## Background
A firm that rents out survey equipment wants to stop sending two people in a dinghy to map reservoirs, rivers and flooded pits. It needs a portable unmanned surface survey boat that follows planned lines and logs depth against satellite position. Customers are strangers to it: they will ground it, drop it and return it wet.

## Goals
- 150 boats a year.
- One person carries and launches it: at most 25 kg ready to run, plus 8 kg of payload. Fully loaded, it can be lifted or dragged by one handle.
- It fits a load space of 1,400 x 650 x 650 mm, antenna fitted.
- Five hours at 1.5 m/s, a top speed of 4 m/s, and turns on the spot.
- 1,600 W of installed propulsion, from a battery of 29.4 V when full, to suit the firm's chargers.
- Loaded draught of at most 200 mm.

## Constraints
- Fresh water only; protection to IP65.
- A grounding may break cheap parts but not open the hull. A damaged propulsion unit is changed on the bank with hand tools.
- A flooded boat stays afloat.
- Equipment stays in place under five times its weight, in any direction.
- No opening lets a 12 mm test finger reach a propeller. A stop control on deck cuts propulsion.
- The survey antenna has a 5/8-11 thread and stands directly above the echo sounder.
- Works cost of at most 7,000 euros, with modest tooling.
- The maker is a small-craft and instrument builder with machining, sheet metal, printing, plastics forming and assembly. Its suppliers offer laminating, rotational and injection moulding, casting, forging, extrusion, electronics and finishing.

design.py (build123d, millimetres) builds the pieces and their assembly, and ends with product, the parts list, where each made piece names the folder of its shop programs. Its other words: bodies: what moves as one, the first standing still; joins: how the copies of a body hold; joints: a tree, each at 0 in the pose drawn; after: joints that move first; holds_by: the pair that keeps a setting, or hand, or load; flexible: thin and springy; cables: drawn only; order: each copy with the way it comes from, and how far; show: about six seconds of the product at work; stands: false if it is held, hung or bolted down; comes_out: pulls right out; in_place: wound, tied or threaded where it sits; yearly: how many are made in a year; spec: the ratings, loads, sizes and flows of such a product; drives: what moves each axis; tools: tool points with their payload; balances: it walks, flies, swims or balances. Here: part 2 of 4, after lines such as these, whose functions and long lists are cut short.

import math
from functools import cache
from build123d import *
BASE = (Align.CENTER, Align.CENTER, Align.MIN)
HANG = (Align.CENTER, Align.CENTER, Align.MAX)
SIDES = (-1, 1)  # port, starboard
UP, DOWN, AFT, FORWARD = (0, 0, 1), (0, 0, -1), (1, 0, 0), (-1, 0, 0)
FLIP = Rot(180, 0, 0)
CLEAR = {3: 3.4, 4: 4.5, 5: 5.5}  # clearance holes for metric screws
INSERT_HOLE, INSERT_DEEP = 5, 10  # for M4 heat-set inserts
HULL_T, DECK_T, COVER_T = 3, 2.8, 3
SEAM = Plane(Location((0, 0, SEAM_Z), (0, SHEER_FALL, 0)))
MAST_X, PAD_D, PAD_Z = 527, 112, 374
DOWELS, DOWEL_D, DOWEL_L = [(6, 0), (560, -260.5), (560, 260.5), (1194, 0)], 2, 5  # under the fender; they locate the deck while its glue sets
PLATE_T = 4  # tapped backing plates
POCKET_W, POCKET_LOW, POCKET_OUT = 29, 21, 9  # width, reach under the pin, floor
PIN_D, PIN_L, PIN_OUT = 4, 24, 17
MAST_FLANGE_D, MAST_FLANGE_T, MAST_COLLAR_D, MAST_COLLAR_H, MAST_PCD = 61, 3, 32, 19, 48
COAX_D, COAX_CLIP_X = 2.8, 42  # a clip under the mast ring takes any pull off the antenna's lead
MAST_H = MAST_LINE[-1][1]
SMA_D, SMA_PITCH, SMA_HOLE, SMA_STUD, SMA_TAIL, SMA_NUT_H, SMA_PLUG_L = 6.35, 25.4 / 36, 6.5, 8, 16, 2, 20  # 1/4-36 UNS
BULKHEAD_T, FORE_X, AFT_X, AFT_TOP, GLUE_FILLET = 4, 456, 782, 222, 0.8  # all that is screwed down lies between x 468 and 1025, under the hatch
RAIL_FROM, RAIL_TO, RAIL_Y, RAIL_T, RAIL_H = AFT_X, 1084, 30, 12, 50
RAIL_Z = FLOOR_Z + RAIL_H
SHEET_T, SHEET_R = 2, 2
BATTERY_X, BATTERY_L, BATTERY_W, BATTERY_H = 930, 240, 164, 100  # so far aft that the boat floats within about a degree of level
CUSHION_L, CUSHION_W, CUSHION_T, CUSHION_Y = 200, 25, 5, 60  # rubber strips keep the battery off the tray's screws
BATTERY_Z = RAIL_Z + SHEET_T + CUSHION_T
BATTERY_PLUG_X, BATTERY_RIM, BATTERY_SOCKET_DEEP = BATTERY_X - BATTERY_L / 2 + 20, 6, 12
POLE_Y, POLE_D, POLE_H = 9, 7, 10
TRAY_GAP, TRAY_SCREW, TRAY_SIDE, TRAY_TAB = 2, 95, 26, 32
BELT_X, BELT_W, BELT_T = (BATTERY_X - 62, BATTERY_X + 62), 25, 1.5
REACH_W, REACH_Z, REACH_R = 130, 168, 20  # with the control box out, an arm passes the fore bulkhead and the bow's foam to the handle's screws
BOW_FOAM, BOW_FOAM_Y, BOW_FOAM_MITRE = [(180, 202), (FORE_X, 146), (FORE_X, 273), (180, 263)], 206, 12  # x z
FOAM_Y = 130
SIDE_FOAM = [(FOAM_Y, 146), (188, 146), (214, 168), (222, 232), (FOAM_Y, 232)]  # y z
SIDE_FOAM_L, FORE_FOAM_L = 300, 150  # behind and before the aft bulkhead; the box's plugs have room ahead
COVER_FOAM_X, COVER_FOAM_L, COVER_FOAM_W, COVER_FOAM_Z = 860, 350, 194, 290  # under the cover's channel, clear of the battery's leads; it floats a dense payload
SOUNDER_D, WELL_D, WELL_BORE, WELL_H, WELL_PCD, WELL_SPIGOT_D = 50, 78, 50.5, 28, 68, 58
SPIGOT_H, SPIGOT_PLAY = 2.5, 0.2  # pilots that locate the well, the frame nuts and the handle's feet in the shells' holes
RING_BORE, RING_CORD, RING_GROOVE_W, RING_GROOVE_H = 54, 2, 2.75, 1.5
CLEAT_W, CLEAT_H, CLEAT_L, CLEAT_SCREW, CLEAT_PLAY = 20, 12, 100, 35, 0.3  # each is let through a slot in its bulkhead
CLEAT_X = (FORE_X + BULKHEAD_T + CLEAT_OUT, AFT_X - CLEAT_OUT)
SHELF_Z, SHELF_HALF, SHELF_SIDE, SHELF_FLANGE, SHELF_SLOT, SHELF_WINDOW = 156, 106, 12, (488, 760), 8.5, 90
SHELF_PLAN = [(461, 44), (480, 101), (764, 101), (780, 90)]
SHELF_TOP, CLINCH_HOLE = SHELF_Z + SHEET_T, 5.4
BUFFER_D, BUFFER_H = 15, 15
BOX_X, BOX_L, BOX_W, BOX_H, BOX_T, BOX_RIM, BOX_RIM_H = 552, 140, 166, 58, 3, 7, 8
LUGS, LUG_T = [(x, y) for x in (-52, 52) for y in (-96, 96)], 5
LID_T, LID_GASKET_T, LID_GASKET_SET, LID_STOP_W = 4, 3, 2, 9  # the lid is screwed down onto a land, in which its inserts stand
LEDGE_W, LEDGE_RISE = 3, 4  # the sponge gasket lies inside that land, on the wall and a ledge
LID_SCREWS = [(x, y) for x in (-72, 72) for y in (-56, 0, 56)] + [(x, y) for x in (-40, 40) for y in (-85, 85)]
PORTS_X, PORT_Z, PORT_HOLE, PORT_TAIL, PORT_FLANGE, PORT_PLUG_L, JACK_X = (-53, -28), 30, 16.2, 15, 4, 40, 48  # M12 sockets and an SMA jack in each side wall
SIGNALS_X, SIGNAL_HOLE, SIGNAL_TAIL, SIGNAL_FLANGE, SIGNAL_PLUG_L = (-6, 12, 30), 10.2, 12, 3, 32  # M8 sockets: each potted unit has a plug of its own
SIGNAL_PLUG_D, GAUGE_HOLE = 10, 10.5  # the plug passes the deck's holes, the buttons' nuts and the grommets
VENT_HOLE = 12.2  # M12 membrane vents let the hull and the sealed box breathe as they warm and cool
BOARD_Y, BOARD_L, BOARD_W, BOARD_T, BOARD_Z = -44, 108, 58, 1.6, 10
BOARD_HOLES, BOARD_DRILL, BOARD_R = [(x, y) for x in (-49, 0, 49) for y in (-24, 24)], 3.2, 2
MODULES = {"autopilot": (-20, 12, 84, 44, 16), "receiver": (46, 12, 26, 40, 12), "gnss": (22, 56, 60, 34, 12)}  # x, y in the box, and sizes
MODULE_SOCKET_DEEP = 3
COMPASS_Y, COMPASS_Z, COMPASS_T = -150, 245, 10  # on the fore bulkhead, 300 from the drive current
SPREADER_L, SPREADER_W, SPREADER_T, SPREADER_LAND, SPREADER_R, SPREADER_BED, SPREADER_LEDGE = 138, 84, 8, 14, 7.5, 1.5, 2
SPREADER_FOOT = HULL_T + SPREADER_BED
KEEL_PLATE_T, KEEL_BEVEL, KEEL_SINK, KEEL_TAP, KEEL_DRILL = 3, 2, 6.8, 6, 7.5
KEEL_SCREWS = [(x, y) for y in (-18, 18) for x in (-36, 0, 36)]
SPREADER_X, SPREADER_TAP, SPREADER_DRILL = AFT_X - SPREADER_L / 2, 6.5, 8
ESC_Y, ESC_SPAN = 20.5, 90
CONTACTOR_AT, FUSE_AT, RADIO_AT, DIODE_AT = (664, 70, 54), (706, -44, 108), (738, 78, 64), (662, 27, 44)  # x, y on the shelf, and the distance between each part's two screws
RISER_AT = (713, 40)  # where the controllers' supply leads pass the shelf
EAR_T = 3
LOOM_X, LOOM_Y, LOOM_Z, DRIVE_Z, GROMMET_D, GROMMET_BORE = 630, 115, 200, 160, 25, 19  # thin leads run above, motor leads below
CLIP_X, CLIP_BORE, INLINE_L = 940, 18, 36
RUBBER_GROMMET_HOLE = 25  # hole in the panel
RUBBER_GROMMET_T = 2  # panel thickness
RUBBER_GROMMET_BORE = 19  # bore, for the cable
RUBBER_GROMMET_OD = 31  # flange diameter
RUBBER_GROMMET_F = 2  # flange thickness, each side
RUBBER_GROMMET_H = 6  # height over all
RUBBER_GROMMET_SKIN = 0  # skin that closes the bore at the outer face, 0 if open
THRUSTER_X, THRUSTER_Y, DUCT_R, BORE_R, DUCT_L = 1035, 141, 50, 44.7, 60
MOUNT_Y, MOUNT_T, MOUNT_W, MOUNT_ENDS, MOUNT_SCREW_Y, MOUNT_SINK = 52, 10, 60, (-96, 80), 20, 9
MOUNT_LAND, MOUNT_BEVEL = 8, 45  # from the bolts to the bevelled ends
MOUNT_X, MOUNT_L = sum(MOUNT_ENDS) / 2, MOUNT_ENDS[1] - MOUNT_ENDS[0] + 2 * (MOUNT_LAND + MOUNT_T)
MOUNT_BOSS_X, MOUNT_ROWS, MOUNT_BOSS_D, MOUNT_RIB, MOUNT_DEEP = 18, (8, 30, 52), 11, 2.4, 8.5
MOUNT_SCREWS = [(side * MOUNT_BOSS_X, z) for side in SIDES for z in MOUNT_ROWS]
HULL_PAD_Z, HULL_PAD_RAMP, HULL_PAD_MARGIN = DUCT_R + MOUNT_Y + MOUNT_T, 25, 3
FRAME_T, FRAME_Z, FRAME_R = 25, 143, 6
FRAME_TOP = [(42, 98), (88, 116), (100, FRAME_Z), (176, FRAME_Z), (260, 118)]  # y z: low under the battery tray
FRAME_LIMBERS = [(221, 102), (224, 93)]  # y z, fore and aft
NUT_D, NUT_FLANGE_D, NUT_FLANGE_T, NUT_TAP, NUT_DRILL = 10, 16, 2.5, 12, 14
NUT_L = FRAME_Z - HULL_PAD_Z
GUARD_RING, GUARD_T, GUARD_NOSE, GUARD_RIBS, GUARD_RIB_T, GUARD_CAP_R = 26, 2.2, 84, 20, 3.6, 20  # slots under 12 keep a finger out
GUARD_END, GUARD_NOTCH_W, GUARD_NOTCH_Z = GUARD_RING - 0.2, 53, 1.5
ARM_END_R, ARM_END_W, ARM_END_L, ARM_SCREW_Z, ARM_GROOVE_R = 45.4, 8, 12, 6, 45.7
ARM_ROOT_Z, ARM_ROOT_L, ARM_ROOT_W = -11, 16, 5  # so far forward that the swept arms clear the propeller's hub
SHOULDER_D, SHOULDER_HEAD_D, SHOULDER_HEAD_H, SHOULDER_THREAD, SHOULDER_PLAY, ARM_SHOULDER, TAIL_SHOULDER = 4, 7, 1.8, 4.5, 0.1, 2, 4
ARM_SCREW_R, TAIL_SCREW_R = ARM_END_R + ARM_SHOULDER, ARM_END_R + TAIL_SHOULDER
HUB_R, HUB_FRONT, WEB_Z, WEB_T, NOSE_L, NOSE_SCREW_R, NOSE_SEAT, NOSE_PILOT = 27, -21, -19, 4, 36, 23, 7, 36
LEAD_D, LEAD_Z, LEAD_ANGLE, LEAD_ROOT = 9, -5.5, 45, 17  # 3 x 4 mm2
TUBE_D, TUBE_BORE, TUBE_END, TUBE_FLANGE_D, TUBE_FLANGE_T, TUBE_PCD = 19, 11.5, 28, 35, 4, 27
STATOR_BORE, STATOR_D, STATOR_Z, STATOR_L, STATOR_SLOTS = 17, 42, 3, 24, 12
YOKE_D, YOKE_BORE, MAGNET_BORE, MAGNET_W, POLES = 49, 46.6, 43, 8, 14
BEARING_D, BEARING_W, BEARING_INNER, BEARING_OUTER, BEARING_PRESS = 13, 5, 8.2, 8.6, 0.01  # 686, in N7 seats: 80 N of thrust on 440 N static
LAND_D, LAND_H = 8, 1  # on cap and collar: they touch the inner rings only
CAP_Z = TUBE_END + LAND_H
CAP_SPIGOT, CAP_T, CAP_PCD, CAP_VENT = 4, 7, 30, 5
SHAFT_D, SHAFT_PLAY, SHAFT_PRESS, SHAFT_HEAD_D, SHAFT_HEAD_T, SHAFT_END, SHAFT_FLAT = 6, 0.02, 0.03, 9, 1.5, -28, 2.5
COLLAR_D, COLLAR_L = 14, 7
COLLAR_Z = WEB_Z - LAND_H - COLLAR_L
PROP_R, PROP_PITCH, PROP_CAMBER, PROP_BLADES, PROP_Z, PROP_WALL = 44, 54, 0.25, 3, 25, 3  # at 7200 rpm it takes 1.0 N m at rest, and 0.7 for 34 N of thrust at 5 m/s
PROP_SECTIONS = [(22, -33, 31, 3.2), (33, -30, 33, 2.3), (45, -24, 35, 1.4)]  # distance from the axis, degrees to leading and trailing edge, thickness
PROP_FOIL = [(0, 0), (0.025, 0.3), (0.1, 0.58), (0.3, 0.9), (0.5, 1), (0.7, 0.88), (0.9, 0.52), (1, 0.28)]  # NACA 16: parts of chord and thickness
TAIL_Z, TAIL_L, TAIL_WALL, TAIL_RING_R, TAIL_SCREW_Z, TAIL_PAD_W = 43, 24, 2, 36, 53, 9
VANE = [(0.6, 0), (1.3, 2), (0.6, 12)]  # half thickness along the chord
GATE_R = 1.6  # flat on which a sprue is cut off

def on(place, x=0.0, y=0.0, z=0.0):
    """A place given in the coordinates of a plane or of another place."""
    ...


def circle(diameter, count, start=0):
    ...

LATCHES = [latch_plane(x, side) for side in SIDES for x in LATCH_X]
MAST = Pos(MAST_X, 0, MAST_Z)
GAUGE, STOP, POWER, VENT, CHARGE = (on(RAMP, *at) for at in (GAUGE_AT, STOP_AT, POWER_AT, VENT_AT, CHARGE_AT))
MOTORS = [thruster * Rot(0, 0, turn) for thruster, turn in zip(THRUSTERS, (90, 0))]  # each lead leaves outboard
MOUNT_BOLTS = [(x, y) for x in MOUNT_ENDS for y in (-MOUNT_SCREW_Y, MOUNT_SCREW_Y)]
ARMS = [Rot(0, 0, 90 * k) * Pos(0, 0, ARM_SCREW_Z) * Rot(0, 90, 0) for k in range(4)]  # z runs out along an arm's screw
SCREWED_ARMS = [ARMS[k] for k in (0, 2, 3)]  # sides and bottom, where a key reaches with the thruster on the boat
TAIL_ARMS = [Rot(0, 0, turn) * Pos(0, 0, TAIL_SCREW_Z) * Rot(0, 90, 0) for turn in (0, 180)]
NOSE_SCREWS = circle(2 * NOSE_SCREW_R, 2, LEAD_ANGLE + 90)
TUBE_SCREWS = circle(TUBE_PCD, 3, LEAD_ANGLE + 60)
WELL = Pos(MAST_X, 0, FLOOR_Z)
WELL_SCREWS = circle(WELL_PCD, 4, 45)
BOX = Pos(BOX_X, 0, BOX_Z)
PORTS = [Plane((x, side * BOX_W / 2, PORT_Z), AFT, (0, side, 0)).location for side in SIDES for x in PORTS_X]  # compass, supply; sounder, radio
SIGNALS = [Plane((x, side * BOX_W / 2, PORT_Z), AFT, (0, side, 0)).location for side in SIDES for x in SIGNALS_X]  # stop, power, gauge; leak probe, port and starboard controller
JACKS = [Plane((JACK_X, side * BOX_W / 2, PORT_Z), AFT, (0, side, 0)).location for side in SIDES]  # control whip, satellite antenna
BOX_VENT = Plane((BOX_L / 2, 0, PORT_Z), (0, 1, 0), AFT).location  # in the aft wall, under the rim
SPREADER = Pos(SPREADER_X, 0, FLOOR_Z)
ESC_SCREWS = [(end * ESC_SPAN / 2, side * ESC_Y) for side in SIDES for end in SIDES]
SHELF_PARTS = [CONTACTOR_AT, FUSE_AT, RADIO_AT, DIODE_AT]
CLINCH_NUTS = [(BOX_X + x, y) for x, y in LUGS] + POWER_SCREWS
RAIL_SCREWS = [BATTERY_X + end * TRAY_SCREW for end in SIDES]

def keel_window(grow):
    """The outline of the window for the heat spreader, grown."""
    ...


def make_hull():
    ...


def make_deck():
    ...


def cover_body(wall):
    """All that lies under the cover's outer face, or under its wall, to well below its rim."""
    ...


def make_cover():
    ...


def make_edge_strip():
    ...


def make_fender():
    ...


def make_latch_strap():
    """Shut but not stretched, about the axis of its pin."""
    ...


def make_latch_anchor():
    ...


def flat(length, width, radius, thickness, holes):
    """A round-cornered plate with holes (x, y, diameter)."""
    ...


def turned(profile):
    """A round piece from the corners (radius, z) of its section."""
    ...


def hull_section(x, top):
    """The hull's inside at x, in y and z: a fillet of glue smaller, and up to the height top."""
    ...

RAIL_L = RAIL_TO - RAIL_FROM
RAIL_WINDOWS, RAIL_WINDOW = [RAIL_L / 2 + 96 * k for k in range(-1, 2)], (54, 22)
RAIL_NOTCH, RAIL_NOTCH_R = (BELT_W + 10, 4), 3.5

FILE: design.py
def make_rail():
    """Lies on its side: x along the boat, y up."""
    with BuildPart() as rail:
        with BuildSketch():
            Rectangle(RAIL_L, RAIL_H, align=Align.MIN)
            with Locations(*[(x, RAIL_H / 2 - 3) for x in RAIL_WINDOWS]):
                SlotOverall(*RAIL_WINDOW, mode=Mode.SUBTRACT)
            with Locations(*[(x - RAIL_FROM, RAIL_H) for x in BELT_X]):  # the battery straps pass here
                RectangleRounded(RAIL_NOTCH[0], 2 * RAIL_NOTCH[1], RAIL_NOTCH_R, mode=Mode.SUBTRACT)
        extrude(amount=RAIL_T)
        with Locations(*[Location((x - RAIL_FROM, RAIL_H, RAIL_T / 2), (-90, 0, 0)) for x in RAIL_SCREWS]):
            Hole(INSERT_HOLE / 2, INSERT_DEEP)
    return rail.part


def make_cleat():
    """About its screws; the bulkhead lies toward -x."""
    with BuildPart() as cleat:
        with Locations((-BULKHEAD_T / 2, 0)):
            Box(CLEAT_W, CLEAT_L, CLEAT_H, align=HANG)
        with Locations(*[(0, side * CLEAT_SCREW) for side in SIDES]):
            Hole(INSERT_HOLE / 2)
    return cleat.part


def make_starboard_bow_foam():
    with BuildPart() as foam:
        with BuildSketch(Plane.XZ.offset(-REACH_W / 2)):
            Polygon(*[(x - FORE_X, z) for x, z in BOW_FOAM], align=None)
        extrude(amount=BOW_FOAM_Y, dir=(0, 1, 0))
        split(bisect_by=Plane((0, BOW_FOAM_Y, 0), z_dir=(math.tan(math.radians(BOW_FOAM_MITRE)), -1, 0)))
    return foam.part


def make_port_bow_foam():
    with BuildPart() as foam:
        add(mirror(make_starboard_bow_foam(), Plane.XZ, mode=Mode.PRIVATE))
    return foam.part


def foam_profile(length):
    with BuildPart() as foam:
        with BuildSketch(Plane.YZ):
            Polygon(*SIDE_FOAM, align=None)
        extrude(amount=length / 2, both=True)
    return foam.part


def make_side_foam():
    return foam_profile(SIDE_FOAM_L)


def make_fore_foam():
    return foam_profile(FORE_FOAM_L)


def make_cover_foam():
    """Its top is sawn to the slope of the cover's channel, to which it is glued."""
    with BuildPart() as foam:
        with Locations((COVER_FOAM_X, 0, COVER_FOAM_Z)):
            Box(COVER_FOAM_L, COVER_FOAM_W, 100, align=BASE)
        add(cover_body(COVER_T), mode=Mode.INTERSECT)
    return foam.part


RING_GROOVE_R = RING_BORE / 2 + RING_CORD / 2
WELL_OUTSIDE = [(WELL_D / 2 - 0.5, WELL_H), (WELL_D / 2, WELL_H - 0.5), (WELL_D / 2, 0)]
WELL_INSIDE = [(WELL_BORE / 2 + 0.3, WELL_H), (WELL_BORE / 2, WELL_H - 0.3), (WELL_BORE / 2, -SPIGOT_H)]


def make_sounder_well():
    near, far = RING_GROOVE_R - RING_GROOVE_W / 2, RING_GROOVE_R + RING_GROOVE_W / 2
    with BuildPart() as well:
        add(turned([*reversed(WELL_OUTSIDE), (far, WELL_H), (far, WELL_H - RING_GROOVE_H), (near, WELL_H - RING_GROOVE_H), (near, WELL_H), *WELL_INSIDE,
                    (WELL_SPIGOT_D / 2, -SPIGOT_H), (WELL_SPIGOT_D / 2, 0)]))
        with Locations(*[(x, y, WELL_H) for x, y in WELL_SCREWS]):
            Hole(INSERT_HOLE / 2, INSERT_DEEP)
    return well.part


def make_sounder():
    """Its flange lies on z = 0, and its face is flush with the keel."""
    with BuildPart() as sounder:
        add(turned([(0, -WELL_H - HULL_T), (SOUNDER_D / 2 - 1, -WELL_H - HULL_T), (SOUNDER_D / 2, 1 - WELL_H - HULL_T), (SOUNDER_D / 2, 0), (WELL_D / 2, 0), (WELL_D / 2, 4),
                    (28, 4), (28, 44), (25, 47), (0, 47)]))
        with Locations(*WELL_SCREWS):
            Hole(CLEAR[4] / 2)
        with Locations(Location((0, 26, 34), (-90, 0, 0))):  # lead outlet
            Cylinder(6, 12, align=BASE)
    return sounder.part


TRAY_HALF, TRAY_END = BATTERY_W / 2 + TRAY_GAP, BATTERY_L / 2 + TRAY_GAP  # inside the flanges
TRAY_SIDE_L, TRAY_RELIEF = 80, 3


def flange(plane, reach, width, height):
    """A flange bent up from a sheet on z = 0, with its inner face at reach along the plane's x."""
    with BuildPart() as leg:
        with BuildSketch(plane):
            with Locations((reach - SHEET_R, SHEET_T + SHEET_R)):
                Circle(SHEET_R + SHEET_T)
                Circle(SHEET_R, mode=Mode.SUBTRACT)
                Rectangle(10, 10, align=(Align.MIN, Align.MAX), mode=Mode.INTERSECT)
            with Locations((reach, SHEET_T + SHEET_R)):
                Rectangle(SHEET_T, height - SHEET_T - SHEET_R, align=Align.MIN)
        extrude(amount=width / 2, both=True)
    return leg.part


def tray_floor():
    """The tray's floor out to where its four flanges start."""
    with BuildSketch() as floor:
        RectangleRounded(BATTERY_L - 20, 2 * (TRAY_HALF - SHEET_R), 8)
        Rectangle(2 * (TRAY_END - SHEET_R), TRAY_TAB)
        with Locations(*[(x - BATTERY_X, side * RAIL_Y) for x in RAIL_SCREWS for side in SIDES]):
            Circle(CLEAR[4] / 2, mode=Mode.SUBTRACT)
        for side in SIDES:  # the floor stands back beside the side flanges, under the straps
            for end in SIDES:
                with Locations((end * (TRAY_SIDE_L / 2 + 50), side * (TRAY_HALF - SHEET_R))):
                    Rectangle(100, 2 * TRAY_RELIEF, mode=Mode.SUBTRACT)
    return floor.sketch


def make_battery_tray():
    with BuildPart() as tray:
        extrude(tray_floor(), SHEET_T)
        for side in SIDES:
            add(flange(Plane((0, 0, 0), (0, side, 0), (side, 0, 0)), TRAY_HALF, TRAY_SIDE_L, TRAY_SIDE))
            add(flange(Plane((0, 0, 0), (side, 0, 0), (0, -side, 0)), TRAY_END, TRAY_TAB, TRAY_SIDE))
    return tray.part


def make_battery_cushion():
    return flat(CUSHION_L, CUSHION_W, 1, CUSHION_T, [])


SHELF_FLANGE_X, SHELF_FLANGE_L = sum(SHELF_FLANGE) / 2, SHELF_FLANGE[1] - SHELF_FLANGE[0]


def shelf_floor():
    """The shelf's floor out to where its two flanges start."""
    with BuildSketch() as floor:
        Polygon(*[(x, -y) for x, y in SHELF_PLAN], *reversed(SHELF_PLAN), align=None)
        fillet(floor.vertices(), 5)
        with Locations((SHELF_FLANGE_X, 0)):
            Rectangle(SHELF_FLANGE_L, 2 * (SHELF_HALF - SHEET_R))
        with Locations(*[(CLEAT_X[0], side * CLEAT_SCREW) for side in SIDES]):  # slots take up the distance between the glued bulkheads
            SlotOverall(SHELF_SLOT, CLEAR[4], mode=Mode.SUBTRACT)
        for spots, d in (([(CLEAT_X[1], side * CLEAT_SCREW) for side in SIDES], CLEAR[4]), (CLINCH_NUTS, CLINCH_HOLE), ([RISER_AT], RUBBER_GROMMET_HOLE), ([(MAST_X, 0)], SHELF_WINDOW)):
            with Locations(*spots):
                Circle(d / 2, mode=Mode.SUBTRACT)
    return floor.sketch


def make_shelf():
    with BuildPart() as shelf:
        extrude(shelf_floor(), SHEET_T)
        for side in SIDES:
            add(flange(Plane((SHELF_FLANGE_X, 0, 0), (0, side, 0), (side, 0, 0)), SHELF_HALF, SHELF_FLANGE_L, SHELF_SIDE))
    return shelf.part


def make_heat_spreader():
    """Its ledge stands on the floor at z = 0. Blind threads keep the hull tight."""
    with BuildPart() as spreader:
        extrude(Plane.XY.offset(SPREADER_BED) * keel_window(SPREADER_LAND), SPREADER_T - SPREADER_BED)
        extrude(keel_window(SPREADER_LEDGE), SPREADER_BED)
        extrude(keel_window(-SPREADER_BED), SPREADER_FOOT, dir=DOWN)
        with Locations(*[(x, y, SPREADER_T) for x, y in ESC_SCREWS]):
            Cylinder(2, SPREADER_TAP, align=HANG, mode=Mode.SUBTRACT)
            Cylinder(1.65, SPREADER_DRILL, align=HANG, mode=Mode.SUBTRACT)
        with Locations(*[(x, y, -SPREADER_FOOT) for x, y in KEEL_SCREWS]):
            Cylinder(1.5, KEEL_TAP, align=BASE, mode=Mode.SUBTRACT)
            Cylinder(1.25, KEEL_DRILL, align=BASE, mode=Mode.SUBTRACT)
    return spreader.part


def make_keel_plate():
    """Wet side up. It leads knocks from below into the hull all round the window."""
    with BuildPart() as plate:
        extrude(keel_window(SPREADER_LAND), KEEL_PLATE_T)
        chamfer(plate.edges().group_by(Axis.Z)[-1], KEEL_BEVEL)
        with Locations(*[(x, y, KEEL_PLATE_T) for x, y in KEEL_SCREWS]):
            CounterSinkHole(CLEAR[3] / 2, KEEL_SINK / 2, counter_sink_angle=90)
    return plate.part


def frame(k):
    """Half of frame k, in the boat's y and z; it is turned over for the port side."""
    with BuildPart() as half:
        with BuildSketch() as side:
            add(hull_section(THRUSTER_X + MOUNT_ENDS[k], FRAME_Z + 1))
            with Locations((THRUSTER_Y, HULL_PAD_Z + HULL_T)):  # the foot stands on the flat of the thruster's seat
                Trapezoid(MOUNT_W + 2, 1, 12, rotation=180, align=(Align.CENTER, Align.MAX))
            Polygon(*FRAME_TOP, (FRAME_TOP[-1][0], 0), (FRAME_TOP[0][0], 0), align=None, mode=Mode.INTERSECT)
            fillet(side.vertices().sort_by_distance(FRAME_TOP[1])[0], FRAME_R)
            with Locations(FRAME_LIMBERS[k]):
                Circle(FRAME_R, mode=Mode.SUBTRACT)
        extrude(amount=FRAME_T / 2, both=True)
        with Locations(*[Location((THRUSTER_Y + side * MOUNT_SCREW_Y, FRAME_Z, 0), (-90, 0, 0)) for side in SIDES]):
            Hole((NUT_D + SPIGOT_PLAY) / 2)
    return half.part


def make_fore_frame():
    return frame(0)


def make_aft_frame():
    return frame(1)


NUT_OUTSIDE = [(NUT_D / 2 - 0.5, 0), (NUT_D / 2, 0.5), (NUT_D / 2, NUT_L), (NUT_FLANGE_D / 2, NUT_L), (NUT_FLANGE_D / 2, NUT_L + NUT_FLANGE_T)]


def make_frame_nut():
    """The thruster's plate is drawn against its end, metal on metal. Its blind thread keeps the hull tight."""
    with BuildPart() as nut:
        add(turned([(0, 0), *NUT_OUTSIDE, (0, NUT_L + NUT_FLANGE_T)]))
        Cylinder(2.5, NUT_TAP, align=BASE, mode=Mode.SUBTRACT)
        Cylinder(2.1, NUT_DRILL, align=BASE, mode=Mode.SUBTRACT)
    return nut.part


# ======== Control box
def box_rim(width=BOX_RIM):
    with BuildSketch() as rim:
        RectangleRounded(BOX_L + 2 * width, BOX_W + 2 * width, 6 + width)
    return rim.sketch


def box_room(ledge=0):
    with BuildSketch() as room:
        RectangleRounded(BOX_L - 2 * (BOX_T + ledge), BOX_W - 2 * (BOX_T + ledge), 6 - BOX_T)
    return room.sketch


def make_control_box():
    with BuildPart() as box:
        with BuildSketch():
            RectangleRounded(BOX_L, BOX_W, 6)
        extrude(amount=BOX_H)
        extrude(Plane.XY.offset(BOX_H) * box_rim(), -BOX_RIM_H)
        extrude(Plane.XY.offset(BOX_H) * (box_rim() - box_rim(BOX_RIM - LID_STOP_W)), LID_GASKET_SET)
        extrude(Plane.XY.offset(BOX_H - BOX_RIM_H) * box_rim(), BOX_RIM + 1, dir=DOWN, taper=45)
        with BuildSketch():
            with Locations(*[(x, 0) for x in {x for x, _ in LUGS}]):
                SlotCenterToCenter(2 * LUGS[-1][1], BUFFER_D, rotation=90)
        extrude(amount=LUG_T)
        under_rim = BOX_H - BOX_RIM_H
        rooms = ((BOX_T, 0), (under_rim, 0), (under_rim + LEDGE_RISE, LEDGE_W), (BOX_H, LEDGE_W))
        loft([Plane.XY.offset(z) * box_room(ledge) for z, ledge in rooms], ruled=True, mode=Mode.SUBTRACT)
        with Locations(*[(x, BOARD_Y + y, BOARD_Z) for x, y in BOARD_HOLES]):
            Cylinder(3.7, BOARD_Z - 1, align=HANG)
            Hole(2, 6.5)
        with Locations(*[(x, y, BOX_H + LID_GASKET_SET) for x, y in LID_SCREWS]):
            Hole(2, 7.5)
        with Locations(*[(x, y, LUG_T) for x, y in LUGS]):
            Hole(CLEAR[4] / 2, LUG_T)
        for places, d in ((PORTS, PORT_HOLE), (SIGNALS, SIGNAL_HOLE), (JACKS, SMA_HOLE), ([BOX_VENT], VENT_HOLE)):
            with Locations(*places):
                Hole(d / 2, BOX_T + 1)
    return box.part


def make_box_lid():
    with BuildPart() as lid:
        with BuildSketch():
            add(box_rim())
            with Locations(*LID_SCREWS):
                Circle(CLEAR[3] / 2, mode=Mode.SUBTRACT)
        extrude(amount=LID_T)
    return lid.part


def make_box_gasket():
    with BuildPart() as gasket:
        with BuildSketch():
            add(box_rim(BOX_RIM - LID_STOP_W - 0.2))
            add(box_room(LEDGE_W), mode=Mode.SUBTRACT)
        extrude(amount=LID_GASKET_T)
    return gasket.part


def make_distribution_board():
    return flat(BOARD_L, BOARD_W, BOARD_R, BOARD_T, [(x, y, BOARD_DRILL) for x, y in BOARD_HOLES])


def make_module(name):
    """A cased module with two rows of keyed sockets in its top."""
    *_, length, width, height = MODULES[name]
    with BuildPart() as module:
        Box(length, width, height, align=BASE)
        fillet(module.edges().filter_by(Axis.Z), 3)
        chamfer(module.edges().group_by(Axis.Z)[-1], 1)
        with Locations((0, 0, height)):
            with GridLocations(14, width - 14, length // 16, 2):
                Box(10, 4.5, MODULE_SOCKET_DEEP, align=HANG, mode=Mode.SUBTRACT)
    return module.part


def make_box_socket():
    """M12 panel socket on its flying leads."""
    with BuildPart() as socket:
        with BuildSketch():
            RegularPolygon(9.5, 6, major_radius=False)
        extrude(amount=PORT_FLANGE)
        Cylinder(8, PORT_TAIL, align=HANG)
        with Locations((0, 0, PORT_FLANGE)):
            Cylinder(6, 9, align=HANG, mode=Mode.SUBTRACT)
    return socket.part


def make_box_plug():
    """M12 plug moulded on its lead, as screwed home in a socket at z = 0."""
    return turned([(0, -4.5), (6, -4.5), (6, PORT_FLANGE), (7.5, PORT_FLANGE), (7.5, 14), (6.5, 14), (7, 30), (5.5, PORT_PLUG_L), (0, PORT_PLUG_L)])


def make_signal_socket():
    """M8 panel socket on its flying leads."""
    with BuildPart() as socket:
        with BuildSketch():
            RegularPolygon(6.5, 6, major_radius=False)
        extrude(amount=SIGNAL_FLANGE)
        Cylinder(5, SIGNAL_TAIL, align=HANG)
        with Locations((0, 0, SIGNAL_FLANGE)):
            Cylinder(4, 7, align=HANG, mode=Mode.SUBTRACT)
    return socket.part


def make_signal_plug():
    """M8 plug moulded on its lead, as screwed home in a socket at z = 0."""
    r = SIGNAL_PLUG_D / 2
    return turned([(0, -3.5), (4, -3.5), (4, SIGNAL_FLANGE), (r, SIGNAL_FLANGE), (r, 11), (r - 0.8, 11), (r - 0.4, 24), (3, SIGNAL_PLUG_L), (0, SIGNAL_PLUG_L)])


def make_compass():
    with BuildPart() as compass:
        add(flat(40, 30, 4, COMPASS_T, []))
        chamfer(compass.edges().group_by(Axis.Z)[-1], 1.5)
    return compass.part


def make_buffer():
    return turned([(0, -10), (2, -10), (2, 0), (BUFFER_D / 2, 0), (BUFFER_D / 2, BUFFER_H), (2, BUFFER_H), (2, BUFFER_H - 6), (0, BUFFER_H - 6)])


# ======== Power
def make_battery():
    with BuildPart() as battery:
        Box(BATTERY_L, BATTERY_W, BATTERY_H, align=BASE)
        fillet(battery.edges(), 5)
        with Locations((BATTERY_PLUG_X - BATTERY_X, 0, BATTERY_H)):  # keyed socket
            Box(20, 38, BATTERY_RIM, align=BASE)
            with Locations((0, 0, BATTERY_RIM)):
                Box(13, 31, BATTERY_SOCKET_DEEP, align=HANG, mode=Mode.SUBTRACT)
            with Locations(*[(0, side * POLE_Y, BATTERY_RIM - BATTERY_SOCKET_DEEP) for side in SIDES]):
                Cylinder(POLE_D / 2, POLE_H, align=BASE)
        with Locations((BATTERY_L / 2 - 26, 0, BATTERY_H)):  # grip
            Box(22, 100, 18, align=HANG, mode=Mode.SUBTRACT)
    return battery.part


def make_battery_plug():
    with BuildPart() as plug:
        Box(12.8, 30.8, BATTERY_SOCKET_DEEP, align=HANG)
        Box(17, 35, 16, align=BASE)
        chamfer(plug.edges().group_by(Axis.Z)[-1], 2)
        with Locations(*[(0, side * POLE_Y) for side in SIDES]):
            Hole(POLE_D / 2 + 0.05)
    return plug.part


def make_battery_strap():
    """Round the battery and its tray, as drawn tight."""
    with BuildPart() as strap:
        with BuildSketch(Plane.YZ):
            under = CUSHION_T + SHEET_T
            with Locations((0, (BATTERY_H - under) / 2)):
                RectangleRounded(BATTERY_W + 2 * BELT_T, BATTERY_H + under + 2 * BELT_T, 3 + BELT_T)
                RectangleRounded(BATTERY_W, BATTERY_H + under, 3, mode=Mode.SUBTRACT)
            with Locations((-40, BATTERY_H + BELT_T)):  # the hook-and-loop tail
                Rectangle(70, BELT_T, align=BASE[1:])
        extrude(amount=BELT_W / 2, both=True)
    return strap.part


def eared(span, width):
    return flat(span + 11, width, 4, EAR_T, [(end * span / 2, 0, CLEAR[4]) for end in SIDES])


ESC_L, ESC_W, ESC_H, CONTACTOR_H, FUSE_W, FUSE_H, BOOT_D, BOOT_H, RADIO_H, RADIO_JACK_X = 78, 38, 22, 52, 96, 30, 10, 8, 16, 16
CONTACTOR_POLES = [(-6, -6), (6, -6)]
# Plus, then minus or return, side by side
DIODE_H, DIODE_POLES = 16, {"in": [(7, -5.5), (7, 5.5)], "out": [(-7, -5.5), (-7, 5.5)]}
FUSE_POLES = {"battery": [(39, 27), (39, 38)], "contactor": [(-39, 38), (-28, 38)], "port": [(-10, 38), (1, 38)], "starboard": [(13, 38), (24, 38)],
              "charge": [(28, -38), (39, -38)], "board": [(-28, -38), (-39, -38)]}


def boots(poles, z):
    """Rubber boots that close round the leads, over their studs."""
    return [Pos(x, y, z) * Solid.make_cone(BOOT_D / 2, BOOT_D / 2 - 1, BOOT_H) for x, y in poles]

def make_motor_controller():
    """Potted, with all its leads; its transistors lie on the base plate."""
    with BuildPart() as controller:
        Box(ESC_L, ESC_W, ESC_H, align=BASE)
        chamfer(controller.edges().group_by(Axis.Z)[-1], 1.5)
        add(eared(ESC_SPAN, ESC_W))
    return controller.part


def make_contactor():
    with BuildPart() as contactor:
        Cylinder(19, CONTACTOR_H, align=BASE)
        fillet(contactor.edges().group_by(Axis.Z)[-1], 2)
        add(eared(CONTACTOR_AT[2], 16))
        add(boots(CONTACTOR_POLES, CONTACTOR_H))
    return contactor.part


def make_fuse_block():
    """Fuses, studs and minus bar lie under its clip-on cover."""
    with BuildPart() as block:
        add(flat(FUSE_W, FUSE_W, 5, FUSE_H - 12, []))
        with Locations((0, 0, FUSE_H - 12)):
            add(flat(FUSE_W - 3, FUSE_W - 3, 4, 12, []))
        add(eared(FUSE_AT[2], 22))
        add(boots([pole for pair in FUSE_POLES.values() for pole in pair], FUSE_H))
    return block.part


def make_charge_diode():
    """Keeps the battery's voltage off the charging socket's pins."""
    with BuildPart() as diode:
        add(flat(32, 26, 3, DIODE_H, []))
        chamfer(diode.edges().group_by(Axis.Z)[-1], 1)
        add(eared(DIODE_AT[2], 16))
        add(boots([pole for pair in DIODE_POLES.values() for pole in pair], DIODE_H))
    return diode.part


def make_data_radio():
    """Screwed to the shelf, which takes its heat."""
    with BuildPart() as radio:
        add(flat(52, 32, 3, RADIO_H, []))
        chamfer(radio.edges().group_by(Axis.Z)[-1], 1)
        add(eared(RADIO_AT[2], 16))
        with Locations((RADIO_JACK_X, 0, RADIO_H)):
            Cylinder(SMA_D / 2, SMA_STUD, align=BASE)
    return radio.part


def make_inline_socket():
    """Its mouth lies on z = 0."""
    r = CLIP_BORE / 2
    return turned([(0, -10), (7, -10), (7, 0), (r, 0), (r, 10 - INLINE_L), (6, -INLINE_L), (0, -INLINE_L)])


def make_inline_plug():
    r = CLIP_BORE / 2
    return turned([(0, -9.5), (7, -9.5), (7, 0), (r, 0), (r, 10), (r - 1, 11), (r - 1, INLINE_L - 10), (6, INLINE_L), (0, INLINE_L)])


def make_leak_probe():
    with BuildPart() as probe:
        Box(26, 16, 8, align=BASE)
        fillet(probe.edges().filter_by(Axis.Z), 3)
        with Locations((13, -4, 2), (13, 4, 2)):
            Cylinder(1, 12, rotation=(0, 90, 0))
    return probe.part


def make_grommet(hole, opening, panel):
    bore, seat, lip = opening / 2, hole / 2, hole / 2 + 1.5
    return turned([(bore, -3), (seat - 0.5, -3), (lip, -1), (lip, 0), (seat, 0), (seat, panel), (lip + 2, panel), (lip + 2, panel + 2), (bore, panel + 2)])


def make_rubber_grommet_grommet():
    with BuildPart() as grommet:
        with Locations((0, 0, RUBBER_GROMMET_F / 2), (0, 0, -RUBBER_GROMMET_T - RUBBER_GROMMET_F / 2)):
            Cylinder(RUBBER_GROMMET_OD / 2, RUBBER_GROMMET_F)
        fillet(grommet.edges(), 0.4 * RUBBER_GROMMET_F)
        with Locations((0, 0, -RUBBER_GROMMET_T / 2)):
            Cylinder(RUBBER_GROMMET_HOLE / 2, RUBBER_GROMMET_T)  # the groove that the panel sits in
        with Locations((0, 0, RUBBER_GROMMET_F - RUBBER_GROMMET_SKIN)):
            Cylinder(RUBBER_GROMMET_BORE / 2, RUBBER_GROMMET_H - RUBBER_GROMMET_SKIN, align=(Align.CENTER, Align.CENTER, Align.MAX), mode=Mode.SUBTRACT)
        rims = grommet.edges().filter_by(GeomType.CIRCLE).filter_by(lambda e: abs(e.radius - RUBBER_GROMMET_BORE / 2) < 0.01).sort_by(Axis.Z)
        fillet(rims[:1] if RUBBER_GROMMET_SKIN else rims, 0.2 * RUBBER_GROMMET_F)
    return grommet.part


def make_cable_clip():
    reach = FOAM_Y - LOOM_Y
    with BuildPart() as clip:
        Box(26, 26, 2, align=BASE)
        Box(8, 8, reach - CLIP_BORE / 2, align=BASE)
        with Locations((0, 0, reach)):
            Cylinder(CLIP_BORE / 2 + 1.5, 8, rotation=(0, 90, 0))
            Cylinder(CLIP_BORE / 2, 8, rotation=(0, 90, 0), mode=Mode.SUBTRACT)
    return clip.part


# ======== Thrusters
def arm_end(arm):
    """The block at the end of an arm or vane, which lies in a groove of the nozzle and takes an insert."""
    with BuildPart() as block:
        Box(ARM_END_L, ARM_END_W, 9, align=HANG)
        chamfer(block.edges().filter_by(Axis.Z), 1)
    return on(arm, z=ARM_END_R) * block.part


def make_tail_cone():
    """With its vanes and a ring that keeps fingers out. Two screws free it, and the propeller then comes out aft."""
    tip = TAIL_Z + TAIL_L
    with BuildPart() as tail:
        with BuildSketch(Plane.XZ):
            with BuildLine():
                Polyline((0, tip), (0, tip - TAIL_WALL))
                Spline((0, tip - TAIL_WALL), (17 - 0.7 * TAIL_WALL, tip - 9 - 0.7 * TAIL_WALL), (HUB_R - TAIL_WALL, TAIL_Z), tangents=((1, 0), (0.15, -1)))
                Polyline((HUB_R - TAIL_WALL, TAIL_Z), (HUB_R, TAIL_Z))
                Spline((HUB_R, TAIL_Z), (17, tip - 9), (0, tip), tangents=((-0.15, 1), (-1, 0)))
            make_face()
            Polygon(*[(TAIL_RING_R + side * half, TAIL_Z + z) for side in SIDES for half, z in VANE[::side]], align=None)
        revolve(axis=Axis.Z)
        for turn in range(0, 360, 90):
            with BuildSketch(Plane.XZ.rotated((0, 0, turn)).offset(HUB_R - 1)):
                Polygon(*[(side * half, TAIL_Z + z) for side in SIDES for half, z in VANE[::side]], align=None)
            extrude(amount=BORE_R - HUB_R + 0.7)
        add([arm_end(arm) for arm in TAIL_ARMS])
        with Locations(*[on(arm, z=ARM_END_R) for arm in TAIL_ARMS]):
            Hole(2, 7.8)
    return tail.part


def nozzle_moulding():
    """Parted at its shoulder outside, and at its throat inside."""
    step = DUCT_R - GUARD_T - 0.2
    with BuildPart() as nozzle:
        with BuildSketch(Plane.XZ):
            with BuildLine():
                Polyline((DUCT_R - 2.6, DUCT_L), (BORE_R + 0.3, DUCT_L), (BORE_R, TAIL_Z), (BORE_R + 0.5, 0), (step - 0.7, 0), (step - 0.3, 0.5), (step, GUARD_RING), (DUCT_R, GUARD_RING))
                TangentArc((DUCT_R, GUARD_RING), (DUCT_R - 2.6, DUCT_L), tangent=(-0.015, 1))
            make_face()
        revolve(axis=Axis.Z)
        with BuildSketch(Plane.XZ.offset(-MOUNT_Y)):  # six bosses, tied by ribs
            with Locations(*MOUNT_SCREWS):
                Circle(MOUNT_BOSS_D / 2)
            with Locations(*[(side * MOUNT_BOSS_X, MOUNT_ROWS[1]) for side in SIDES]):
                Rectangle(MOUNT_RIB, MOUNT_ROWS[-1] - MOUNT_ROWS[0])
            with Locations(*[(0, z) for z in MOUNT_ROWS]):
                Rectangle(2 * MOUNT_BOSS_X, MOUNT_RIB)
        pad = extrude(amount=14, taper=-1, mode=Mode.PRIVATE)
        add(pad - Solid.make_cylinder(BORE_R + 1.2, DUCT_L))
        with BuildSketch(Plane.XY.offset(TAIL_SCREW_Z + TAIL_PAD_W / 2)):  # flat seats for the tail screws' heads
            with PolarLocations(TAIL_SCREW_R - 1.55, len(TAIL_ARMS)):
                Rectangle(3, TAIL_PAD_W)
        extrude(amount=26, dir=DOWN, taper=-0.6)
        for mouth, arms, deep in ((0, ARMS, ARM_SCREW_Z), (DUCT_L, TAIL_ARMS, DUCT_L - TAIL_SCREW_Z)):  # grooves that clock the motor base and the tail cone
            with BuildSketch(Plane((0, 0, mouth), AFT, DOWN if mouth else UP)):
                with PolarLocations(ARM_GROOVE_R - 1.5, len(arms)):
                    Rectangle(3, ARM_END_W + 0.5)
            extrude(amount=deep + ARM_END_L / 2 + 0.1, taper=0.6, mode=Mode.SUBTRACT)
        with Locations(*[Location((x, MOUNT_Y, z), (-90, 0, 0)) for x, z in MOUNT_SCREWS]):
            Hole(INSERT_HOLE / 2, MOUNT_DEEP)
    return nozzle.part


def make_nozzle():
    with BuildPart() as nozzle:
        add(nozzle_moulding())
        with Locations(*[on(arm, z=DUCT_R) for arm in SCREWED_ARMS + TAIL_ARMS]):
            Hole((SHOULDER_D + SHOULDER_PLAY) / 2, 7)
    return nozzle.part


def guard_room():
    """The weed guard's inside, which its mould's core fills."""
    bore = DUCT_R - GUARD_T
    with BuildPart() as room:
        with BuildSketch(Plane.XZ):
            with BuildLine():
                Polyline((0, 3 - GUARD_NOSE), (0, GUARD_END), (bore + 0.3, GUARD_END), (bore, GUARD_END - 0.6), (bore - 0.3, 0), (BORE_R + 0.5, 0))
                dome = TangentArc((BORE_R + 0.5, 0), (6, 7 - GUARD_NOSE), tangent=(-0.06, -1))
                TangentArc((0, 3 - GUARD_NOSE), dome @ 1, tangent=(1, 0))
            make_face()
        revolve(axis=Axis.Z)
    return room.part


def guard_window():
    spread = math.tan(math.pi / GUARD_RIBS)
    with BuildPart() as window:
        with BuildSketch(Plane.XY.offset(-2)):
            Polygon(*[(r, side * (r * spread - GUARD_RIB_T / 2)) for side in SIDES for r in (DUCT_R + 2, GUARD_CAP_R)[::side]], align=None)
        extrude(amount=GUARD_NOSE, dir=DOWN, taper=-0.6)
    return window.part


def guard_windows():
    return [Rot(0, 0, LEAD_ANGLE + 360 * k / GUARD_RIBS) for k in range(GUARD_RIBS)]  # the motor's lead passes one of them


def guard_notch():
    """Room for the nozzle's bosses."""
    with BuildPart() as notch:
        with BuildSketch(Plane.XY.offset(GUARD_END)):
            with Locations((0, DUCT_R - 5)):
                Rectangle(GUARD_NOTCH_W, 20)
        extrude(amount=GUARD_END - GUARD_NOTCH_Z, dir=DOWN, taper=3)
    return notch.part


def guard_moulding():
    with BuildPart() as guard:
        with BuildSketch(Plane.XZ):
            with BuildLine():
                Polyline((GATE_R, -GUARD_NOSE), (0, -GUARD_NOSE), (0, GUARD_END), (DUCT_R, GUARD_END), (DUCT_R - 0.3, 0))
                dome = TangentArc((DUCT_R - 0.3, 0), (8, 4 - GUARD_NOSE), tangent=(-0.07, -1))
                TangentArc((GATE_R, -GUARD_NOSE), dome @ 1, tangent=(1, 0))
            make_face()
        revolve(axis=Axis.Z)
        add(guard_room(), mode=Mode.SUBTRACT)
        add(guard_notch(), mode=Mode.SUBTRACT)
        with Locations(*guard_windows()):
            add(guard_window(), mode=Mode.SUBTRACT)
    return guard.part


def make_weed_guard():
    with BuildPart() as guard:
        add(guard_moulding())
        with Locations(*[on(arm, z=DUCT_R) for arm in SCREWED_ARMS]):
            Hole((SHOULDER_HEAD_D + SHOULDER_PLAY) / 2, 4)
    return guard.part


def make_motor_base():
    with BuildPart() as arm:
        with BuildSketch(Plane.YZ.offset(HUB_R - 2)):
            with Locations((0, ARM_ROOT_Z)):
                SlotOverall(ARM_ROOT_L, ARM_ROOT_W, rotation=90)
        with BuildSketch(Plane.YZ.offset(ARM_END_R - 7)):
            with Locations((0, ARM_SCREW_Z)):
                SlotOverall(ARM_END_L - 1, 4.5, rotation=90)
        loft()
        add(arm_end(ARMS[0]))
    with BuildPart() as base:
        add(turned([(TUBE_D / 2 + 0.1, WEB_Z), (NOSE_PILOT / 2 + 0.15, WEB_Z), (NOSE_PILOT / 2 + 0.15, HUB_FRONT), (HUB_R, HUB_FRONT), (HUB_R, 0), (YOKE_D / 2 - 0.5, 0),
                    (YOKE_D / 2 - 0.5, 2.2), (YOKE_D / 2 - 2, 2.2), (YOKE_D / 2 - 2, WEB_Z + WEB_T), (TUBE_D / 2 + 0.1, WEB_Z + WEB_T)]))
        with PolarLocations(0, len(ARMS)):
            add(arm.part)
        with Locations(*[(x, y, HUB_FRONT) for x, y in NOSE_SCREWS]):
            Cylinder(3.8, 11, align=BASE)
            Cylinder(2, 7.5, align=BASE, mode=Mode.SUBTRACT)
        with Locations(*TUBE_SCREWS):
            Hole(CLEAR[3] / 2)
        with Locations(*[on(place, z=ARM_END_R) for place in ARMS]):
            Hole(2, 7.8)
        with BuildSketch(Plane.YZ.rotated((0, 0, LEAD_ANGLE)).offset(LEAD_ROOT)):  # open to the rim, so that the base slides on past the stator's lead
            SlotCenterToCenter(-2 * LEAD_Z, LEAD_D + 0.5, rotation=90)
        extrude(amount=HUB_R - LEAD_ROOT + 1, mode=Mode.SUBTRACT)
    return base.part


def make_nose_cone():
    """Its seat lies on z = 0."""
    pilot = NOSE_PILOT / 2
    with BuildPart() as nose:
        with BuildSketch(Plane.XZ):
            with BuildLine():
                Polyline((0, -NOSE_L), (0, 4 - NOSE_L), (15, -20), (15, -2), (pilot - 1.3, -2), (pilot - 1.3, 1.8), (pilot - 0.4, 1.8), (pilot, 1.4), (pilot, 0), (HUB_R, 0), (HUB_R, -NOSE_SEAT))
                Spline((HUB_R, -NOSE_SEAT), (17, -27), (0, -NOSE_L), tangents=((0, -1), (-1, 0)))
            make_face()
        revolve(axis=Axis.Z)
        with Locations(*[Pos(x, y, -NOSE_L) * FLIP for x, y in NOSE_SCREWS]):
            CounterBoreHole(CLEAR[3] / 2, 3.1, NOSE_L - NOSE_SEAT)
    return nose.part


FLANGE_Z = WEB_Z + WEB_T
SEAT_R = STATOR_BORE / 2 - 0.025  # a glue line under the stator
LEAD_IN = 0.3
TUBE_FRONT = [(TUBE_D / 2 - 0.5, WEB_Z), (TUBE_D / 2, WEB_Z + 0.5), (TUBE_D / 2, FLANGE_Z), (TUBE_FLANGE_D / 2, FLANGE_Z)]
TUBE_BACK = [(SEAT_R - 0.5, TUBE_END), (SEAT_R, TUBE_END - 0.5), (SEAT_R, STATOR_Z), (TUBE_D / 2, STATOR_Z), (TUBE_D / 2, FLANGE_Z + TUBE_FLANGE_T), (TUBE_FLANGE_D / 2, FLANGE_Z + TUBE_FLANGE_T)]


def bearing_seat(mouth, inward):
    """From the tube's end to the shoulder on which the outer ring stops."""
    r, floor = (BEARING_D - BEARING_PRESS) / 2, mouth + inward * BEARING_W
    return [(r + LEAD_IN, mouth), (r, mouth + inward * LEAD_IN), (r, floor), (TUBE_BORE / 2, floor)]


def make_bearing_tube():
    with BuildPart() as tube:
        add(turned([*TUBE_FRONT, *reversed(TUBE_BACK), *bearing_seat(TUBE_END, -1), *reversed(bearing_seat(WEB_Z, 1))]))
        with Locations(*TUBE_SCREWS):
            Hole(1.5)
    return tube.part


def make_outer_ring():
    """With its balls and seals."""
    r = BEARING_D / 2
    return turned([(BEARING_OUTER / 2, 0), (r - LEAD_IN, 0), (r, LEAD_IN), (r, BEARING_W - LEAD_IN), (r - LEAD_IN, BEARING_W), (BEARING_OUTER / 2, BEARING_W)])


def make_stator():
    """Laminations and windings, potted in epoxy, with the block in which the lead ends."""
    r, end = STATOR_D / 2, STATOR_Z + STATOR_L
    with BuildPart() as stator:
        add(turned([(STATOR_BORE / 2, STATOR_Z), (r - 3, STATOR_Z), (r - 2, STATOR_Z + 3), (r, STATOR_Z + 3), (r, end - 3), (r - 2, end - 3), (r - 3, end), (STATOR_BORE / 2, end)]))
        with Locations((0, 0, STATOR_Z)):
            with PolarLocations(r, STATOR_SLOTS):
                Box(3, 1.8, STATOR_L, align=BASE, mode=Mode.SUBTRACT)
        with Locations(Rot(0, 0, LEAD_ANGLE) * Pos(LEAD_ROOT - 3, 0, STATOR_Z)):
            Box(6, LEAD_D + 1, STATOR_Z - LEAD_Z + LEAD_D / 2 + 0.5, align=HANG)
    return stator.part


def make_magnet_ring():
    end, poles_end = CAP_Z + CAP_SPIGOT, STATOR_Z + STATOR_L - 2
    with BuildPart() as ring:
        add(turned([(YOKE_BORE / 2, STATOR_Z), (YOKE_D / 2, STATOR_Z), (YOKE_D / 2, end), (YOKE_BORE / 2, end)]))
        with Locations((0, 0, poles_end)):
            with PolarLocations(MAGNET_BORE / 2 + 1, POLES):
                Box(2, MAGNET_W, STATOR_L - 4, align=HANG)
    return ring.part


CAP_SEAT_R = YOKE_BORE / 2 - 0.025  # a glue line in the magnet ring
CAP_FRONT = [(LAND_D / 2, -LAND_H), (LAND_D / 2, 0), (CAP_SEAT_R - 0.5, 0), (CAP_SEAT_R, 0.5), (CAP_SEAT_R, CAP_SPIGOT), (YOKE_D / 2, CAP_SPIGOT)]
CAP_BACK = [(YOKE_D / 2 - 0.5, CAP_T), (YOKE_D / 2, CAP_T - 0.5)]
CAP_SCREWS, CAP_VENTS = circle(CAP_PCD, 3), circle(CAP_PCD, 3, 60)  # cooling water leaves by the vents


def make_rotor_cap():
    bore = SHAFT_D / 2
    with BuildPart() as cap:
        add(turned([(bore, -LAND_H), *CAP_FRONT, *reversed(CAP_BACK), (bore + LEAD_IN, CAP_T), (bore, CAP_T - LEAD_IN)]))
        with Locations(*CAP_SCREWS):
            Hole(1.5)
        with Locations(*CAP_VENTS):
            Hole(CAP_VENT / 2)
    return cap.part


SHAFT_HEAD_Z = CAP_Z + CAP_T
SHAFT_OUTSIDE = [((SHAFT_D - SHAFT_PLAY) / 2 - 0.5, SHAFT_END), ((SHAFT_D - SHAFT_PLAY) / 2, SHAFT_END + 0.5), ((SHAFT_D - SHAFT_PLAY) / 2, TUBE_END), ((SHAFT_D + SHAFT_PRESS) / 2, TUBE_END + LEAD_IN),
                 ((SHAFT_D + SHAFT_PRESS) / 2, SHAFT_HEAD_Z), (SHAFT_HEAD_D / 2, SHAFT_HEAD_Z), (SHAFT_HEAD_D / 2, SHAFT_HEAD_Z + SHAFT_HEAD_T)]
SET_SCREW_Z, FLAT_W = COLLAR_Z + COLLAR_L / 2, 4


def make_shaft():
    with BuildPart() as shaft:
        add(turned([(0, SHAFT_END), *SHAFT_OUTSIDE, (0, SHAFT_HEAD_Z + SHAFT_HEAD_T)]))
        with Locations((SHAFT_FLAT + 1, 0, SET_SCREW_Z)):
            Box(2, SHAFT_D, FLAT_W, mode=Mode.SUBTRACT)
    return shaft.part


COLLAR_END = COLLAR_L + LAND_H
COLLAR_OUTSIDE = [(LAND_D / 2, COLLAR_END), (LAND_D / 2, COLLAR_L), (COLLAR_D / 2 - 0.4, COLLAR_L), (COLLAR_D / 2, COLLAR_L - 0.4), (COLLAR_D / 2, 0)]


def make_collar():
    bore = SHAFT_D / 2
    with BuildPart() as collar:
        add(turned([*COLLAR_OUTSIDE, (bore, 0), (bore, COLLAR_END - LEAD_IN), (bore + LEAD_IN, COLLAR_END)]))
        with Locations(Location((0, 0, COLLAR_L / 2), (0, 90, 0))):
            Cylinder(1.5, COLLAR_D / 2, align=BASE, mode=Mode.SUBTRACT)
    return collar.part


def blade_side(side, out, leading, trailing, thickness):
    """The back or the face of a blade's section, laid on the screw surface, from its round leading edge."""
    first, last = (out * math.tan(math.radians(angle)) for angle in (leading, trailing))
    points = []
    for along, across in PROP_FOIL:
        y = first + (last - first) * along
        mean = PROP_Z + PROP_PITCH * math.atan2(y, out) / math.tau - 4 * PROP_CAMBER * along * (1 - along)
        points.append(Vector(y, mean + side * across * thickness / 2))
    return Edge.make_spline(points, parameters=[math.sqrt(along) for along, _ in PROP_FOIL])


def make_starboard_propeller():
    """Right-handed."""
    with BuildPart() as blade:
        for sizes in PROP_SECTIONS:
            back, face = (blade_side(side, *sizes) for side in SIDES)
            with BuildSketch(Plane.YZ.offset(sizes[0])):
                with BuildLine():
                    add([back, face])
                    Line(back @ 1, face @ 1)
                make_face()
        loft()
        Cylinder(PROP_R, DUCT_L, align=BASE, mode=Mode.INTERSECT)
    with BuildPart() as prop:
        with Locations((0, 0, 0.8)):
            Cylinder(HUB_R, SHAFT_HEAD_Z + PROP_WALL - 0.8, align=BASE)
        with PolarLocations(0, PROP_BLADES):
            add(blade.part)
        Cylinder(YOKE_D / 2 + 0.2, SHAFT_HEAD_Z, align=BASE, mode=Mode.SUBTRACT)
        Hole(SHAFT_HEAD_D / 2 + 0.15)
        with Locations(*CAP_SCREWS):
            Hole(CLEAR[3] / 2)
        with Locations(*CAP_VENTS):
            Hole(CAP_VENT / 2)
    return prop.part


def make_port_propeller():
    with BuildPart() as prop:
        add(mirror(make_starboard_propeller(), Plane.XZ, mode=Mode.PRIVATE))
    return prop.part


def make_p_clip(lead_d, hole, width, wall, legs, reach):
    """Band and lining as one, about its screw."""
    r = lead_d / 2 + wall
    with BuildPart() as clip:
        with BuildSketch():
            Circle(width / 2)
            Rectangle(reach, width, align=(Align.MIN, Align.CENTER))
            Circle(hole / 2, mode=Mode.SUBTRACT)
        extrude(amount=legs)
        with BuildSketch(Plane.XZ):
            with Locations((reach, r)):
                Circle(r)
        extrude(amount=width / 2 + wall / 2, both=True)
        with Locations((reach, 0, r)):
            Cylinder(lead_d / 2, 2 * width, rotation=(90, 0, 0), mode=Mode.SUBTRACT)
    return clip.part


def make_thruster_plate():
    """Flat bar, with its ends bevelled to the flow."""
    with BuildPart() as plate:
        with BuildSketch(Plane.XZ):
            with Locations((MOUNT_X, MOUNT_T / 2)):
                Trapezoid(MOUNT_L, MOUNT_T, MOUNT_BEVEL, rotation=180)
        extrude(amount=MOUNT_W / 2, both=True)
        with Locations(*MOUNT_BOLTS):
            Hole(CLEAR[5] / 2)
        with Locations(*[(z, x, MOUNT_T) for x, z in MOUNT_SCREWS]):
            CounterSinkHole(CLEAR[4] / 2, MOUNT_SINK / 2, counter_sink_angle=90)
    return plate.part


# ======== Fasteners and O-rings
def screw(d, length, head, key):
    """head: the corners of its section, from the shank up to the axis."""
    with BuildPart() as piece:
        add(turned([(0, -length), (0.39 * d, -length), (d / 2, 0.12 * d - length), *head]))
        with BuildSketch(Plane.XY.offset(head[-1][1])):
            RegularPolygon(key / 2, 6, major_radius=False)
        extrude(amount=-0.33 * d, mode=Mode.SUBTRACT)
    return piece.part


def make_button_screw(d, length):  # ISO 7380
    return screw(d, length, [(d / 2, 0), (0.95 * d, 0), (0.95 * d, 0.083 * d), (0.86 * d, 0.22 * d), (0.39 * d, 0.55 * d), (0, 0.55 * d)], {3: 2, 4: 2.5, 5: 3}[d])


def make_cap_screw(d, length):  # ISO 4762
    r = {3: 2.75, 4: 3.5, 5: 4.25}[d]
    return screw(d, length, [(d / 2, 0), (r, 0), (r, 0.9 * d), (0.9 * r, d), (0, d)], {3: 2.5, 4: 3, 5: 4}[d])


def make_countersunk_screw(d, length):  # ISO 10642
    return screw(d, length, [(d / 2, -0.62 * d), (1.12 * d, 0), (0, 0)], {3: 2, 4: 2.5}[d])


def make_shoulder_screw(shoulder):  # DIN 923 M3
    r, head, tip = SHOULDER_D / 2, SHOULDER_HEAD_D / 2, -shoulder - SHOULDER_THREAD
    with BuildPart() as piece:
        add(turned([(0, tip), (1.2, tip), (1.5, tip + 0.3), (1.5, -shoulder), (r, -shoulder), (r, 0), (head, 0), (head, SHOULDER_HEAD_H - 0.5), (head - 0.5, SHOULDER_HEAD_H), (0, SHOULDER_HEAD_H)]))
        with Locations((0, 0, SHOULDER_HEAD_H)):
            Box(SHOULDER_HEAD_D, 0.8, 0.9, align=HANG, mode=Mode.SUBTRACT)
    return piece.part


def make_set_screw():  # ISO 4026 M3 x 4
    return screw(3, 4, [(1.5, 0), (0, 0)], 1.5)


def make_sleeve(bore, outside, low, high):
    return turned([(bore / 2, low), (outside / 2, low), (outside / 2, high), (bore / 2, high)])


def make_nut(d, across, height, collar=0.0):
    with BuildPart() as nut:
        with BuildSketch():
            RegularPolygon(across / 2, 6, major_radius=False)
        extrude(amount=height)
        if collar:
            Cylinder(0.45 * across, height + collar, align=BASE)
        Hole(d / 2)
    return nut.part


def make_o_ring(bore, cord):
    with BuildPart() as ring:
        Torus((bore + cord) / 2, cord / 2)
    return ring.part


def make_clinch_nut():
    return turned([(2, -0.9), (2.7, -0.9), (2.7, 0), (3.95, 0), (3.95, 2), (2, 2)])


def make_dowel():  # ISO 2338
    with BuildPart() as pin:
        Cylinder(DOWEL_D / 2, DOWEL_L, align=BASE)
        chamfer(pin.edges().filter_by(GeomType.CIRCLE), 0.3)
    return pin.part


# ======== Assembly
ACROSS = Plane.YZ.location
STRAPS = [on(latch, z=PIN_OUT) for latch in LATCHES]
ANTENNA = on(MAST, z=MAST_COLLAR_H + MAST_H)
BATTERY = Pos(BATTERY_X, 0, BATTERY_Z)
BATTERY_PLUG = Pos(BATTERY_PLUG_X, 0, BATTERY_Z + BATTERY_H + BATTERY_RIM)
SOUNDER = on(WELL, z=WELL_H)
BOARD = on(BOX, 0, BOARD_Y, BOARD_Z)
LID = on(BOX, z=BOX_H + LID_GASKET_SET)
KEEL_PLATE = on(SPREADER, z=-SPREADER_FOOT) * FLIP
ESCS = [on(SPREADER, 0, side * ESC_Y, SPREADER_T) for side in SIDES]
CONTACTOR, FUSE, RADIO, DIODE = (Pos(x, y, SHELF_TOP) for x, y, _ in SHELF_PARTS)
COMPASS = Pos(FORE_X + BULKHEAD_T, COMPASS_Y, COMPASS_Z) * ACROSS
SMA_PLUGS = [on(place, z=SMA_NUT_H + 1) for place in (*[BOX * jack for jack in JACKS], on(RADIO, RADIO_JACK_X, 0, RADIO_H))]
MAST_RING = Pos(MAST_X, 0, PAD_Z - COVER_T - PLATE_T)
LEAD_CLIP = on(MAST_RING, COAX_CLIP_X) * Rot(0, 180, 0)
RAIL_TOPS = [Pos(x, side * RAIL_Y, RAIL_Z) for side in SIDES for x in RAIL_SCREWS]
CLEAT_TOPS = [Pos(x, side * CLEAT_SCREW, SHELF_Z) for x in CLEAT_X for side in SIDES]
WELL_TOPS = [on(SOUNDER, x, y) for x, y in WELL_SCREWS]
LUG_FEET = [on(BOX, x, y, -BUFFER_H) for x, y in LUGS]
CLIPS = [Plane((CLIP_X, side * FOAM_Y, z), AFT, (0, -side, 0)).location for side in SIDES for z in (LOOM_Z, DRIVE_Z)]
INLINES = [Plane((CLIP_X - 14, side * LOOM_Y, DRIVE_Z), UP, FORWARD).location for side in SIDES]
BEARINGS = [on(motor, z=z) for motor in MOTORS for z in (WEB_Z, TUBE_END - BEARING_W)]
M16_NUTS, M12_NUTS = [on(place, z=-DECK_T) * FLIP for place in (STOP, POWER)], [on(place, z=-DECK_T) * FLIP for place in (VENT, CHARGE)]

if __name__ == "__main__":
    m4x6, m4x8, m4x10, m4x12, m4x20, m4x30 = (make_button_screw(4, length) for length in (6, 8, 10, 12, 20, 30))
    m3x6, m3x8, m3x10 = (make_button_screw(3, length) for length in (6, 8, 10))
    m3_insert, m4_insert = make_sleeve(3, 4, -5, 0), make_sleeve(4, 5, -8, 0)
    sma_nut, latch_strap = make_nut(SMA_D, 8, SMA_NUT_H), make_latch_strap()
    assembly = Compound(children=[
        Location() * make_hull(),  # Hull-1
        Location() * make_deck(),  # Deck-1
        *[on(SEAM, x, y, -DOWEL_L / 2) * make_dowel() for x, y in DOWELS],  # Seam dowel
        SEAM.location * make_fender(),  # Fender-1
        Location() * make_cover(),  # Cover-1
        Location() * make_edge_strip(),  # Edge strip-1
        Location() * make_cover_foam(),  # Cover foam-1
        *[place * latch_strap for place in STRAPS],  # Latch strap
        *[on(latch, z=POCKET_OUT) * make_latch_anchor() for latch in LATCHES],  # Latch anchor
